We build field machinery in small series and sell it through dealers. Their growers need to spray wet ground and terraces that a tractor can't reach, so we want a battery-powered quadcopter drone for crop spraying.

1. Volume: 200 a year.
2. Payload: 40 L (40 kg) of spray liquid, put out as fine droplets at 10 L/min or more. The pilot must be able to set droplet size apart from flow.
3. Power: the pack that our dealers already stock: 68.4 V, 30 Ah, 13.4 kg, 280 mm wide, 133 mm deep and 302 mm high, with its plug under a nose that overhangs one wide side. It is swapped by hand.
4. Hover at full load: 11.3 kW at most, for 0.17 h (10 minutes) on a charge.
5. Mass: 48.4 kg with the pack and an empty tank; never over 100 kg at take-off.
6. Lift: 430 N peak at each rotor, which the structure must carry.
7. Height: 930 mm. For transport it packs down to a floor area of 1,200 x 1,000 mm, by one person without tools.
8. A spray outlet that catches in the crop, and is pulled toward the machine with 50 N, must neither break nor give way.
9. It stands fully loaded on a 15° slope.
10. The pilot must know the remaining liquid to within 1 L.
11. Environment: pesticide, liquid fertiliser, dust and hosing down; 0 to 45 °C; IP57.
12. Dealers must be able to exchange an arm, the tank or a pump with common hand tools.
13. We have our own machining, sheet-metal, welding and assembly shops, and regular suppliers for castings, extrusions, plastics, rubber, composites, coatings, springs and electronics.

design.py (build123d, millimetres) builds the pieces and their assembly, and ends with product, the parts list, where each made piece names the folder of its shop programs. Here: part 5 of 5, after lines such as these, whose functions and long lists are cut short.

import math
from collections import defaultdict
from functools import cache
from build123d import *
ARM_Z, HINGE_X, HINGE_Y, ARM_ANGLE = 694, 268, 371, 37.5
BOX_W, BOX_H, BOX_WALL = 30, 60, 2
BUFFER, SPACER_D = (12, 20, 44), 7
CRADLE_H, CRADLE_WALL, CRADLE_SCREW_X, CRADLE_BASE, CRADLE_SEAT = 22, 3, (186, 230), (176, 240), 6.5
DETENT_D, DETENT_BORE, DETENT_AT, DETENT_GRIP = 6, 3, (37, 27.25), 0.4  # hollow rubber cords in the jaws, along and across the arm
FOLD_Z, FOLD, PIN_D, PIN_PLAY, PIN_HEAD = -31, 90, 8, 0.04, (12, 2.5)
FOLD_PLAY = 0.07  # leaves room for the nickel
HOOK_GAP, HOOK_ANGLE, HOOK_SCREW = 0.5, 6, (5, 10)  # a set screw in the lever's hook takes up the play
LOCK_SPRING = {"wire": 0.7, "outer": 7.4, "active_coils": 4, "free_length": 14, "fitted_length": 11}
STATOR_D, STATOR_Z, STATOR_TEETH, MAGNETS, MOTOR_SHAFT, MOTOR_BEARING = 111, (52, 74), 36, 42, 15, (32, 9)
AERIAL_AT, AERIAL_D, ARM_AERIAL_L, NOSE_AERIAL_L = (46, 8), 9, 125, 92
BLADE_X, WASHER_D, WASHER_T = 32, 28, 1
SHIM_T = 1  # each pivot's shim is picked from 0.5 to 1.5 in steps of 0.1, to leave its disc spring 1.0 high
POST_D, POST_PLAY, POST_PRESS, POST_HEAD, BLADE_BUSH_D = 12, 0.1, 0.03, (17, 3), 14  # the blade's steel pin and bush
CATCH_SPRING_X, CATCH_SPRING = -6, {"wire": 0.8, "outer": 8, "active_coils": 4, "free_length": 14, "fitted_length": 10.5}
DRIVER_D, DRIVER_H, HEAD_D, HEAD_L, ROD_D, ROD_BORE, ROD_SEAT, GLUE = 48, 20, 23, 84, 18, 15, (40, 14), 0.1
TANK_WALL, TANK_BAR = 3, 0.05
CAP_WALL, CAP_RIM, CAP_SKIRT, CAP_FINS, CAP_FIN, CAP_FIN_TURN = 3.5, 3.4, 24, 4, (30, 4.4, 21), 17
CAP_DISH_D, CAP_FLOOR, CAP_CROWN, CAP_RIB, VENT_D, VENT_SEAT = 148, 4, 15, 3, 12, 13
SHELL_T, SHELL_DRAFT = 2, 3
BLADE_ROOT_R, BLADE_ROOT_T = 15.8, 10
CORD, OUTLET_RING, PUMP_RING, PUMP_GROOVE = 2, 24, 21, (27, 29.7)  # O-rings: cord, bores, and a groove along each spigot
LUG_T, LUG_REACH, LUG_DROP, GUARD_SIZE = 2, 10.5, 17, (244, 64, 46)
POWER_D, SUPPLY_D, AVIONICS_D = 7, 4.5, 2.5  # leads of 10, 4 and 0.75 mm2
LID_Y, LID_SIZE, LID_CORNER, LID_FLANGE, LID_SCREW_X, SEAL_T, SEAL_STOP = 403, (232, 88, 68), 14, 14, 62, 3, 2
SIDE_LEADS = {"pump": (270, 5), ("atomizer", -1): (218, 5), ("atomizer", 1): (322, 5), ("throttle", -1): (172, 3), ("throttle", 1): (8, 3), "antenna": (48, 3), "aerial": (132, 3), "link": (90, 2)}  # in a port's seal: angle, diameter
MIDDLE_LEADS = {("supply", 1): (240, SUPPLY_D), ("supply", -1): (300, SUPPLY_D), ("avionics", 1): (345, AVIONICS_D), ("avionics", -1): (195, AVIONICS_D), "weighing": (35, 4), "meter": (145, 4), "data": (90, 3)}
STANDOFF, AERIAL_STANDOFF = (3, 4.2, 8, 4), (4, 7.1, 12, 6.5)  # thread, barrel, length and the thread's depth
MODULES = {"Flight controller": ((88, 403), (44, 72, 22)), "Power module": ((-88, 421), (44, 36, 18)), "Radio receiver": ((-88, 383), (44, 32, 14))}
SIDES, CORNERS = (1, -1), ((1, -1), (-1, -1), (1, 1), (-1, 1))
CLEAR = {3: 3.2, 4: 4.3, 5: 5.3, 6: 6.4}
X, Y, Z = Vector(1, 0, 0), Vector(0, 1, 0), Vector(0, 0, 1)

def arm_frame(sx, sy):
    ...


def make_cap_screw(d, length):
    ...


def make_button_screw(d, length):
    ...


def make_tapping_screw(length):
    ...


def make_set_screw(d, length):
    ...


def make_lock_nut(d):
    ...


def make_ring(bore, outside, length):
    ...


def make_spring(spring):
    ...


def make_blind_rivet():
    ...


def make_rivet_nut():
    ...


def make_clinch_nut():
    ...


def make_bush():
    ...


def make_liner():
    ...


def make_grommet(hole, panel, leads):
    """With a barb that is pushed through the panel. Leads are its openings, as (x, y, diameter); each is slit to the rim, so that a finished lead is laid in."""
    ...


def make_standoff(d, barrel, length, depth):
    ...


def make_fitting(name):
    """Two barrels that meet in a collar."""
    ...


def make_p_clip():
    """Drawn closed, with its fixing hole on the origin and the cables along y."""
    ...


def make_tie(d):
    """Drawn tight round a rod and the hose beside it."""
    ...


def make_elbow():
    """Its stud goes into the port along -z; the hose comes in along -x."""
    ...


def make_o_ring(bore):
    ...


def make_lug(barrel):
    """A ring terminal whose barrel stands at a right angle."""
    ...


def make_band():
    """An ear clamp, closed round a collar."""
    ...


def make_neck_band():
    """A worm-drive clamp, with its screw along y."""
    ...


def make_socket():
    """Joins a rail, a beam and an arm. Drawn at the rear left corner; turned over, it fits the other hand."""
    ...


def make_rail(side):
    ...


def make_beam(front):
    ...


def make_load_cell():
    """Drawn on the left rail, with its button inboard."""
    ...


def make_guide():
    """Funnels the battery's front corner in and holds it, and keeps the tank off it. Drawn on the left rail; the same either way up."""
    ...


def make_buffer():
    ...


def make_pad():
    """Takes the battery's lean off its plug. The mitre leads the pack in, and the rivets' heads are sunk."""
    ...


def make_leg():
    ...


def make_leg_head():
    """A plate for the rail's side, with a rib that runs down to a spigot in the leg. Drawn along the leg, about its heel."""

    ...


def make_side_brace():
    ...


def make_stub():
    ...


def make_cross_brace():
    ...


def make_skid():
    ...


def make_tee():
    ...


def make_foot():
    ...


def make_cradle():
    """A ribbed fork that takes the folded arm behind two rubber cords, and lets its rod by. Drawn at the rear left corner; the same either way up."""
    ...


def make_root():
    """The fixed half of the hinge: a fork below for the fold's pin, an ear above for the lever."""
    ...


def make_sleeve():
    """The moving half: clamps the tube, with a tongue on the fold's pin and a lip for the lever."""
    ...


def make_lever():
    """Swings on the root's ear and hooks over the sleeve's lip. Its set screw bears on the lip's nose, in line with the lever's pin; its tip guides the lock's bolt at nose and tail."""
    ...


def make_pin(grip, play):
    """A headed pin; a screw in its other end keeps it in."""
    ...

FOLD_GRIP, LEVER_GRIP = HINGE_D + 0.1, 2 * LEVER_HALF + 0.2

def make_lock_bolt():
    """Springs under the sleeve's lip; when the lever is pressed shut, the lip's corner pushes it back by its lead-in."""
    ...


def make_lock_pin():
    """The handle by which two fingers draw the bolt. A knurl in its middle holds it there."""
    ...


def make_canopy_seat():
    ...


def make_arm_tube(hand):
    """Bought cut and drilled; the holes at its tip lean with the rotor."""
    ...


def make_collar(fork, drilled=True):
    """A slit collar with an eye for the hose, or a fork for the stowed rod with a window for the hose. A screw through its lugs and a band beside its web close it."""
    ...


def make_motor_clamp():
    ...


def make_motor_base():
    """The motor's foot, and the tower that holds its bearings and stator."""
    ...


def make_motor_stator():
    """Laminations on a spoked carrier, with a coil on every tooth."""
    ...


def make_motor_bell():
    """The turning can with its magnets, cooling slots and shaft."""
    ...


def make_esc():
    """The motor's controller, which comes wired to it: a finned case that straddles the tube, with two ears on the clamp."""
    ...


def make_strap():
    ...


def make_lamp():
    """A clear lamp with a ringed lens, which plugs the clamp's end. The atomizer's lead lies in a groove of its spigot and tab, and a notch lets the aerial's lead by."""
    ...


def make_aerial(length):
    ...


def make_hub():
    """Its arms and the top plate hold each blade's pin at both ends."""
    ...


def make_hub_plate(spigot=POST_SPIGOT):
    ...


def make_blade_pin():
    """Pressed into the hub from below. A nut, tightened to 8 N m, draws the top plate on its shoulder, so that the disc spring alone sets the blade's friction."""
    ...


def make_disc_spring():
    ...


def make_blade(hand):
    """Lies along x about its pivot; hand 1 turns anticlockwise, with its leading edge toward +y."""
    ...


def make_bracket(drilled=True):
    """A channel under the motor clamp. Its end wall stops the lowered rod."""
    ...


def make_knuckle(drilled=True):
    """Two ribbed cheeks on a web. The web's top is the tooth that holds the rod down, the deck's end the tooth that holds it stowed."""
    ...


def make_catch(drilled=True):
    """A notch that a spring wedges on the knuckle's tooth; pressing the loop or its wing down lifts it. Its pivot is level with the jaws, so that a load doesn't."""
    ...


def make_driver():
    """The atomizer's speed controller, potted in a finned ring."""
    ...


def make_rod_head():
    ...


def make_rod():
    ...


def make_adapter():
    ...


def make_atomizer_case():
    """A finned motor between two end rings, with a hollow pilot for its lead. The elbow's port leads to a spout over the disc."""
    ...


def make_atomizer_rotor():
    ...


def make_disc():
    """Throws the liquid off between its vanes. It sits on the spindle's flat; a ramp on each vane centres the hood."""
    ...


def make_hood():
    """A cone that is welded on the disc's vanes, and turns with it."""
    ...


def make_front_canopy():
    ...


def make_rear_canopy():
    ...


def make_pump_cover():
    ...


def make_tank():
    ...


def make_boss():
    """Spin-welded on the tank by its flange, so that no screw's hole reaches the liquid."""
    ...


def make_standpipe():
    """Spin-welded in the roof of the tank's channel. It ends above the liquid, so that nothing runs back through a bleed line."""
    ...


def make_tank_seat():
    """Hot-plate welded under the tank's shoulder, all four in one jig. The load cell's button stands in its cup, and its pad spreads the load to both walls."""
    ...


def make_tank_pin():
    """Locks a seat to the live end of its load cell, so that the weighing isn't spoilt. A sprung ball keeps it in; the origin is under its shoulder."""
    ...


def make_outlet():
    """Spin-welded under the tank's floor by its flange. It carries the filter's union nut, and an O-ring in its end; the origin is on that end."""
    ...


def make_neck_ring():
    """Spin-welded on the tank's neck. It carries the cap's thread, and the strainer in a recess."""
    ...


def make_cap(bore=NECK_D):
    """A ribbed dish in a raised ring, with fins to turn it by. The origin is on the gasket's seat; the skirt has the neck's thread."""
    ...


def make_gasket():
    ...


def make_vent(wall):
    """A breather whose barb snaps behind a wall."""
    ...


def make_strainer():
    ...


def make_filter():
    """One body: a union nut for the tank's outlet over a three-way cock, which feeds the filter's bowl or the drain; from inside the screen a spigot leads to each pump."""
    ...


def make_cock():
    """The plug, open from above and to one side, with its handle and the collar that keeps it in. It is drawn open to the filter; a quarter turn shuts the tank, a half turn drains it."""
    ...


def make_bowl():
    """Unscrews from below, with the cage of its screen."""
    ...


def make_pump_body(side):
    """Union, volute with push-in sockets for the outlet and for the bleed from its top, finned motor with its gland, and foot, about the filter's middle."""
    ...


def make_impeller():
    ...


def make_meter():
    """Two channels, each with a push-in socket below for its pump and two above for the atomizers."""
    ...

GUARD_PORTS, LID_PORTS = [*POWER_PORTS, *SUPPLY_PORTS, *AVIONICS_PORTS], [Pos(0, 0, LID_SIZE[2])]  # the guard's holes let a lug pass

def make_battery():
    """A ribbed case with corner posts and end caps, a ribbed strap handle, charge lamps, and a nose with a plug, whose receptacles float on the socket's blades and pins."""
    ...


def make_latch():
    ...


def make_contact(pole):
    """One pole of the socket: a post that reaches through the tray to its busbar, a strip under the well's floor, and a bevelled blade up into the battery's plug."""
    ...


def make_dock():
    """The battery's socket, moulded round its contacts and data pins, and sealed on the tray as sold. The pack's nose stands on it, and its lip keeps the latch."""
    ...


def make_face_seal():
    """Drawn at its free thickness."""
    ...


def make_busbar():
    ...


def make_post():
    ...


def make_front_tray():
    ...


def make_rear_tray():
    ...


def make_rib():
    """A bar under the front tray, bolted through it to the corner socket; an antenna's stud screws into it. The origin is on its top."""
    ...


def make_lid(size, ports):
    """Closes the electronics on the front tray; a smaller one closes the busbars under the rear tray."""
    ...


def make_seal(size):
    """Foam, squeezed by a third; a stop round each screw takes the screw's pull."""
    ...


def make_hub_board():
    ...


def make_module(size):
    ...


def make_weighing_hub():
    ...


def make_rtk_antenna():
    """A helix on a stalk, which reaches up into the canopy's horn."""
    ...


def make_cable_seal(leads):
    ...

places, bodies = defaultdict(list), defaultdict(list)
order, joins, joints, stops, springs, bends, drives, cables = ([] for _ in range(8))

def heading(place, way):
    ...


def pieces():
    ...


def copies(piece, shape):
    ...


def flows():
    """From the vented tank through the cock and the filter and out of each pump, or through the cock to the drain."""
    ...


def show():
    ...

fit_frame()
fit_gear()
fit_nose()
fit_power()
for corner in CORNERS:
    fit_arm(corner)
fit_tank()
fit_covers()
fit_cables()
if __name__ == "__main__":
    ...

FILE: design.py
    assembly = Compound(children=[
        *copies("Left rail", make_rail(1)),  # Left rail
        *copies("Right rail", make_rail(-1)),  # Right rail
        *copies("Front beam", make_beam(True)),  # Front beam
        *copies("Rear beam", make_beam(False)),  # Rear beam
        *copies("Corner socket", make_socket()),  # Corner socket
        *copies("Battery guide", make_guide()),  # Battery guide
        *copies("Tank buffer", make_buffer()),  # Tank buffer
        *copies("Battery pad", make_pad()),  # Battery pad
        *copies("Spacer", make_ring(CLEAR[4], SPACER_D, BOX_W - BOX_WALL)),  # Spacer
        *copies("Load cell", make_load_cell()),  # Load cell
        *copies("Leg", make_leg()),  # Leg
        *copies("Leg head", make_leg_head()),  # Leg head
        *copies("Side brace", make_side_brace()),  # Side brace
        *copies("Brace stub", make_stub()),  # Brace stub
        *copies("Cross brace", make_cross_brace()),  # Cross brace
        *copies("Skid", make_skid()),  # Skid
        *copies("Skid tee", make_tee()),  # Skid tee
        *copies("Foot", make_foot()),  # Foot
        *copies("Arm cradle", make_cradle()),  # Arm cradle
        *copies("Cradle buffer", make_ring(DETENT_BORE, DETENT_D, CRADLE_H)),  # Cradle buffer

        *copies("Hinge root", make_root()),  # Hinge root
        *copies("Cable liner", make_liner()),  # Cable liner
        *copies("Canopy seat", make_canopy_seat()),  # Canopy seat
        *copies("Hinge sleeve", make_sleeve()),  # Hinge sleeve
        *copies("Hinge bush", make_bush()),  # Hinge bush
        *copies("Arm lever", make_lever()),  # Arm lever
        *copies("Fold pin", make_pin(FOLD_GRIP, FOLD_PLAY)),  # Fold pin
        *copies("Lever pin", make_pin(LEVER_GRIP, PIN_PLAY)),  # Lever pin
        *copies("Lock bolt", make_lock_bolt()),  # Lock bolt
        *copies("Lock pin", make_lock_pin()),  # Lock pin
        *copies("Lock spring", make_spring(LOCK_SPRING)),  # Lock spring
        *copies("CCW arm tube", make_arm_tube(1)),  # CCW arm tube
        *copies("CW arm tube", make_arm_tube(-1)),  # CW arm tube
        *copies("Hose collar", make_collar(False)),  # Hose collar
        *copies("Rod fork", make_collar(True)),  # Rod fork
        *copies("Ear clamp", make_band()),  # Ear clamp
        *copies("Motor clamp", make_motor_clamp()),  # Motor clamp
        *copies("Motor base", make_motor_base()),  # Motor base
        *copies("Motor stator", make_motor_stator()),  # Motor stator
        *copies("Motor bearing", make_ring(MOTOR_SHAFT, *MOTOR_BEARING)),  # Motor bearing
        *copies("Motor bell", make_motor_bell()),  # Motor bell
        *copies("Motor controller", make_esc()),  # Motor controller
        *copies("Controller strap", make_strap()),  # Controller strap
        *copies("Lamp", make_lamp()),  # Lamp
        *copies("Arm aerial", make_aerial(ARM_AERIAL_L)),  # Arm aerial
        *copies("Propeller hub", make_hub()),  # Propeller hub
        *copies("Hub plate", make_hub_plate()),  # Hub plate
        *copies("Blade pin", make_blade_pin()),  # Blade pin
        *copies("Blade bush", make_ring(POST_D, BLADE_BUSH_D, BLADE_ROOT_T)),  # Blade bush
        *copies("Friction washer", make_ring(POST_D + 0.4, WASHER_D, WASHER_T)),  # Friction washer
        *copies("Spring shim", make_ring(POST_D + 0.4, WASHER_D, SHIM_T)),  # Spring shim
        *copies("Disc spring", make_disc_spring()),  # Disc spring
        *copies("CCW blade", make_blade(1)),  # CCW blade
        *copies("CW blade", make_blade(-1)),  # CW blade
        *copies("Rod bracket", make_bracket()),  # Rod bracket
        *copies("Rod knuckle", make_knuckle()),  # Rod knuckle
        *copies("Rod catch", make_catch()),  # Rod catch
        *copies("Catch spring", make_spring(CATCH_SPRING)),  # Catch spring
        *copies("Atomizer driver", make_driver()),  # Atomizer driver
        *copies("Rod head", make_rod_head()),  # Rod head
        *copies("Rod", make_rod()),  # Rod
        *copies("Atomizer adapter", make_adapter()),  # Atomizer adapter
        *copies("Atomizer motor", make_atomizer_case()),  # Atomizer motor
        *copies("Atomizer rotor", make_atomizer_rotor()),  # Atomizer rotor
        *copies("Atomizer disc", make_disc()),  # Atomizer disc
        *copies("Atomizer hood", make_hood()),  # Atomizer hood
        *copies("Hose elbow", make_elbow()),  # Hose elbow
        *copies("Head tie", make_tie(HEAD_D)),  # Head tie
        *copies("Rod tie", make_tie(ROD_D)),  # Rod tie
        *copies("Tank", make_tank()),  # Tank
        *copies("Neck ring", make_neck_ring()),  # Neck ring
        *copies("Neck band", make_neck_band()),  # Neck band
        *copies("Outlet fitting", make_outlet()),  # Outlet fitting
        *copies("Tank boss", make_boss()),  # Tank boss
        *copies("Standpipe", make_standpipe()),  # Standpipe
        *copies("Tank seat", make_tank_seat()),  # Tank seat
        *copies("Tank pin", make_tank_pin()),  # Tank pin
        *copies("Strainer", make_strainer()),  # Strainer
        *copies("Filler cap", make_cap()),  # Filler cap
        *copies("Cap gasket", make_gasket()),  # Cap gasket
        *copies("Cap vent", make_vent(CAP_WALL)),  # Cap vent
        *copies("Filter tee", make_filter()),  # Filter tee
        *copies("Tank cock", make_cock()),  # Tank cock
        *copies("Filter bowl", make_bowl()),  # Filter bowl
        *copies("Outlet ring", make_o_ring(OUTLET_RING)),  # Outlet ring
        *copies("Pump ring", make_o_ring(PUMP_RING)),  # Pump ring
        *copies("Left pump", make_pump_body(1)),  # Left pump
        *copies("Right pump", make_pump_body(-1)),  # Right pump
        *copies("Pump impeller", make_impeller()),  # Pump impeller
        *copies("Flow meter", make_meter()),  # Flow meter
        *copies("Pump cover", make_pump_cover()),  # Pump cover
        *copies("Hose coupling", make_fitting("Hose coupling")),  # Hose coupling
        *copies("Anti-drip valve", make_fitting("Anti-drip valve")),  # Anti-drip valve
        *copies("Front canopy", make_front_canopy()),  # Front canopy
        *copies("Rear canopy", make_rear_canopy()),  # Rear canopy
        *copies("Battery", make_battery()),  # Battery
        *copies("Battery latch", make_latch()),  # Battery latch
        *copies("Battery socket", make_dock()),  # Battery socket
        *copies("Socket seal", make_face_seal()),  # Socket seal
        *copies("Plus contact", make_contact(0)),  # Plus contact
        *copies("Minus contact", make_contact(1)),  # Minus contact
        *copies("Rear tray", make_rear_tray()),  # Rear tray
        *copies("Busbar", make_busbar()),  # Busbar
        *copies("Insulating post", make_post()),  # Insulating post
        *copies("Power lug", make_lug(7.5)),  # Power lug
        *copies("Supply lug", make_lug(6)),  # Supply lug
        *copies("Avionics lug", make_lug(4.5)),  # Avionics lug
        *copies("Guard seal", make_seal(GUARD_SIZE)),  # Guard seal
        *copies("Busbar guard", make_lid(GUARD_SIZE, GUARD_PORTS)),  # Busbar guard
        *copies("Power grommet", make_grommet(VENT_D, SHELL_T, [(0, 0, POWER_D)])),  # Power grommet
        *copies("Supply grommet", make_grommet(VENT_D, SHELL_T, [(0, 0, SUPPLY_D)])),  # Supply grommet
        *copies("Avionics grommet", make_grommet(VENT_D, SHELL_T, [(0, 0, AVIONICS_D)])),  # Avionics grommet
        *copies("Spray fuse", make_fitting("Spray fuse")),  # Spray fuse
        *copies("Avionics fuse", make_fitting("Avionics fuse")),  # Avionics fuse
        *copies("Front tray", make_front_tray()),  # Front tray
        *copies("Tray rib", make_rib()),  # Tray rib
        *copies("Hub board", make_hub_board()),  # Hub board
        *copies("Flight controller", make_module(MODULES["Flight controller"][1])),  # Flight controller
        *copies("Power module", make_module(MODULES["Power module"][1])),  # Power module
        *copies("Radio receiver", make_module(MODULES["Radio receiver"][1])),  # Radio receiver
        *copies("Lid seal", make_seal(LID_SIZE)),  # Lid seal
        *copies("Seal stop", make_ring(CLEAR[4], SPACER_D, SEAL_STOP)),  # Seal stop
        *copies("Electronics lid", make_lid(LID_SIZE, LID_PORTS)),  # Electronics lid
        *copies("Box vent", make_vent(SHELL_T)),  # Box vent
        *copies("Weighing hub", make_weighing_hub()),  # Weighing hub
        *copies("RTK antenna", make_rtk_antenna()),  # RTK antenna
        *copies("Nose aerial", make_aerial(NOSE_AERIAL_L)),  # Nose aerial
        *copies("Side cable seal", make_cable_seal(SIDE_LEADS)),  # Side cable seal
        *copies("Middle cable seal", make_cable_seal(MIDDLE_LEADS)),  # Middle cable seal
        *copies("Lead plug", make_fitting("Lead plug")),  # Lead plug
        *copies("Power plug", make_fitting("Power plug")),  # Power plug
        *copies("Signal plug", make_fitting("Signal plug")),  # Signal plug
        *copies("Coaxial plug", make_fitting("Coaxial plug")),  # Coaxial plug
        *copies("Cable clip", make_p_clip()),  # Cable clip
        *copies("Screw M3x5", make_button_screw(3, 5)),  # Screw M3x5
        *copies("Screw M3x8", make_button_screw(3, 8)),  # Screw M3x8
        *copies("Screw M3x12", make_button_screw(3, 12)),  # Screw M3x12
        *copies("Screw M4x8", make_button_screw(4, 8)),  # Screw M4x8
        *copies("Screw M4x12", make_button_screw(4, 12)),  # Screw M4x12
        *copies("Screw M4x40", make_button_screw(4, 40)),  # Screw M4x40
        *copies("Screw M5x8", make_button_screw(5, 8)),  # Screw M5x8
        *copies("Screw M5x10", make_button_screw(5, 10)),  # Screw M5x10
        *copies("Screw M5x12", make_button_screw(5, 12)),  # Screw M5x12
        *copies("Screw M5x14", make_button_screw(5, 14)),  # Screw M5x14
        *copies("Screw M5x16", make_button_screw(5, 16)),  # Screw M5x16
        *copies("Screw M6x12", make_button_screw(6, 12)),  # Screw M6x12
        *copies("Sealing screw M5x8", make_button_screw(5, 8)),  # Sealing screw M5x8
        *copies("Cap screw M4x25", make_cap_screw(4, 25)),  # Cap screw M4x25
        *copies("Cap screw M5x12", make_cap_screw(5, 12)),  # Cap screw M5x12
        *copies("Cap screw M5x30", make_cap_screw(5, 30)),  # Cap screw M5x30
        *copies("Cap screw M5x40", make_cap_screw(5, 40)),  # Cap screw M5x40
        *copies("Cap screw M5x45", make_cap_screw(5, 45)),  # Cap screw M5x45
        *copies("Cap screw M6x20", make_cap_screw(6, 20)),  # Cap screw M6x20
        *copies("Tapping screw 4.2x32", make_tapping_screw(32)),  # Tapping screw 4.2x32
        *copies("Tapping screw 4.2x45", make_tapping_screw(45)),  # Tapping screw 4.2x45
        *copies("Set screw M5x10", make_set_screw(*HOOK_SCREW)),  # Set screw M5x10
        *copies("Lock nut M3", make_lock_nut(3)),  # Lock nut M3
        *copies("Lock nut M5", make_lock_nut(5)),  # Lock nut M5
        *copies("Lock nut M8", make_lock_nut(8)),  # Lock nut M8
        *copies("Clinch nut M4", make_clinch_nut()),  # Clinch nut M4
        *copies("Standoff M3x8", make_standoff(*STANDOFF)),  # Standoff M3x8
        *copies("Standoff M4x12", make_standoff(*AERIAL_STANDOFF)),  # Standoff M4x12
        *copies("Rivet nut M5", make_rivet_nut()),  # Rivet nut M5
        *copies("Blind rivet", make_blind_rivet()),  # Blind rivet
    ])
    product = {
        "name": "Folding quadcopter crop sprayer, 40 L",
        "yearly": 200,
        "pieces": pieces(),
        "bodies": bodies,
        "joins": joins,
        "joints": joints,
        "stops": stops,
        "springs": springs,
        "bends": bends,
        "drives": drives,
        "balances": True,
        "tools": [{"on": "Tank-1", "at": [0, -48, ARM_Z], "payload_kg": 40}],
        # Supply. The pack's electronic switch, or pulling the pack, cuts every drive; a guarded button on the pilot's radio stops every rotor, disc and pump through the flight controller.
        # 68.4 V, 165 A in loaded hover: pack, socket, two busbars, a 10 mm2 pair with plugs to each motor controller (42 A, 118 A at peak), three phases to its motor.
        #   Each controller has a throttle lead of its own from the flight controller, which goes nowhere else.
        # 68.4 V, 24 A at most, for spraying: busbars, a 40 A fuse in the line, a 4 mm2 pair, the hub board, and from there a fuse and a four-core lead to each atomizer's driver (5.1 A on 10 A)
        #   and each pump (1.8 A on 5 A). These fuses break 1500 A. The commands cross optocouplers, so that no spray lead shares a wire with the flight controller.
        # 5 V, 13 mA: the hub board's own regulator, from which each optocoupler drives its command high; without a command it is pulled low.
        # 68.4 V, 0.3 A, for the avionics: busbars, a 3 A fuse in the line, a 0.75 mm2 pair, the power module.
        # 12 V, 1 A: power module to flight controller, and from there to the receiver, the flow meter and the weighing hub. The socket's data pins bring it the pack's current, charge and temperature.
        # 5 V: flight controller to the two RTK antennas, weighing hub to the four load cells, each motor controller to its lamp. A coaxial lead joins each aerial to the receiver.
        # The motors have no brake, encoder or fan: their controllers infer the angle, and the downwash cools them.
        "cables": cables,
        "order": order,
        "show": show(),
        "carries": [{"on": ["Tank-1"], "newtons": 400}],
        "spec": {"grams": 48400, "size": [None, None, 930], "volts": 68.4, "watts": 11300, "run_hours": 0.17, "ip": 57, "flows": flows(),
                 "loads": [{"in": "Tank-1", "bar": TANK_BAR}, {"on": "Motor clamp-1", "newtons": 430, "way": [0, 0, 1]},  # a rotor's peak thrust
                           {"on": "Atomizer motor-1", "newtons": 50, "way": heading(arm_frame(*CORNERS[0]), -X)}]},  # a rod that drags through the crop
    }
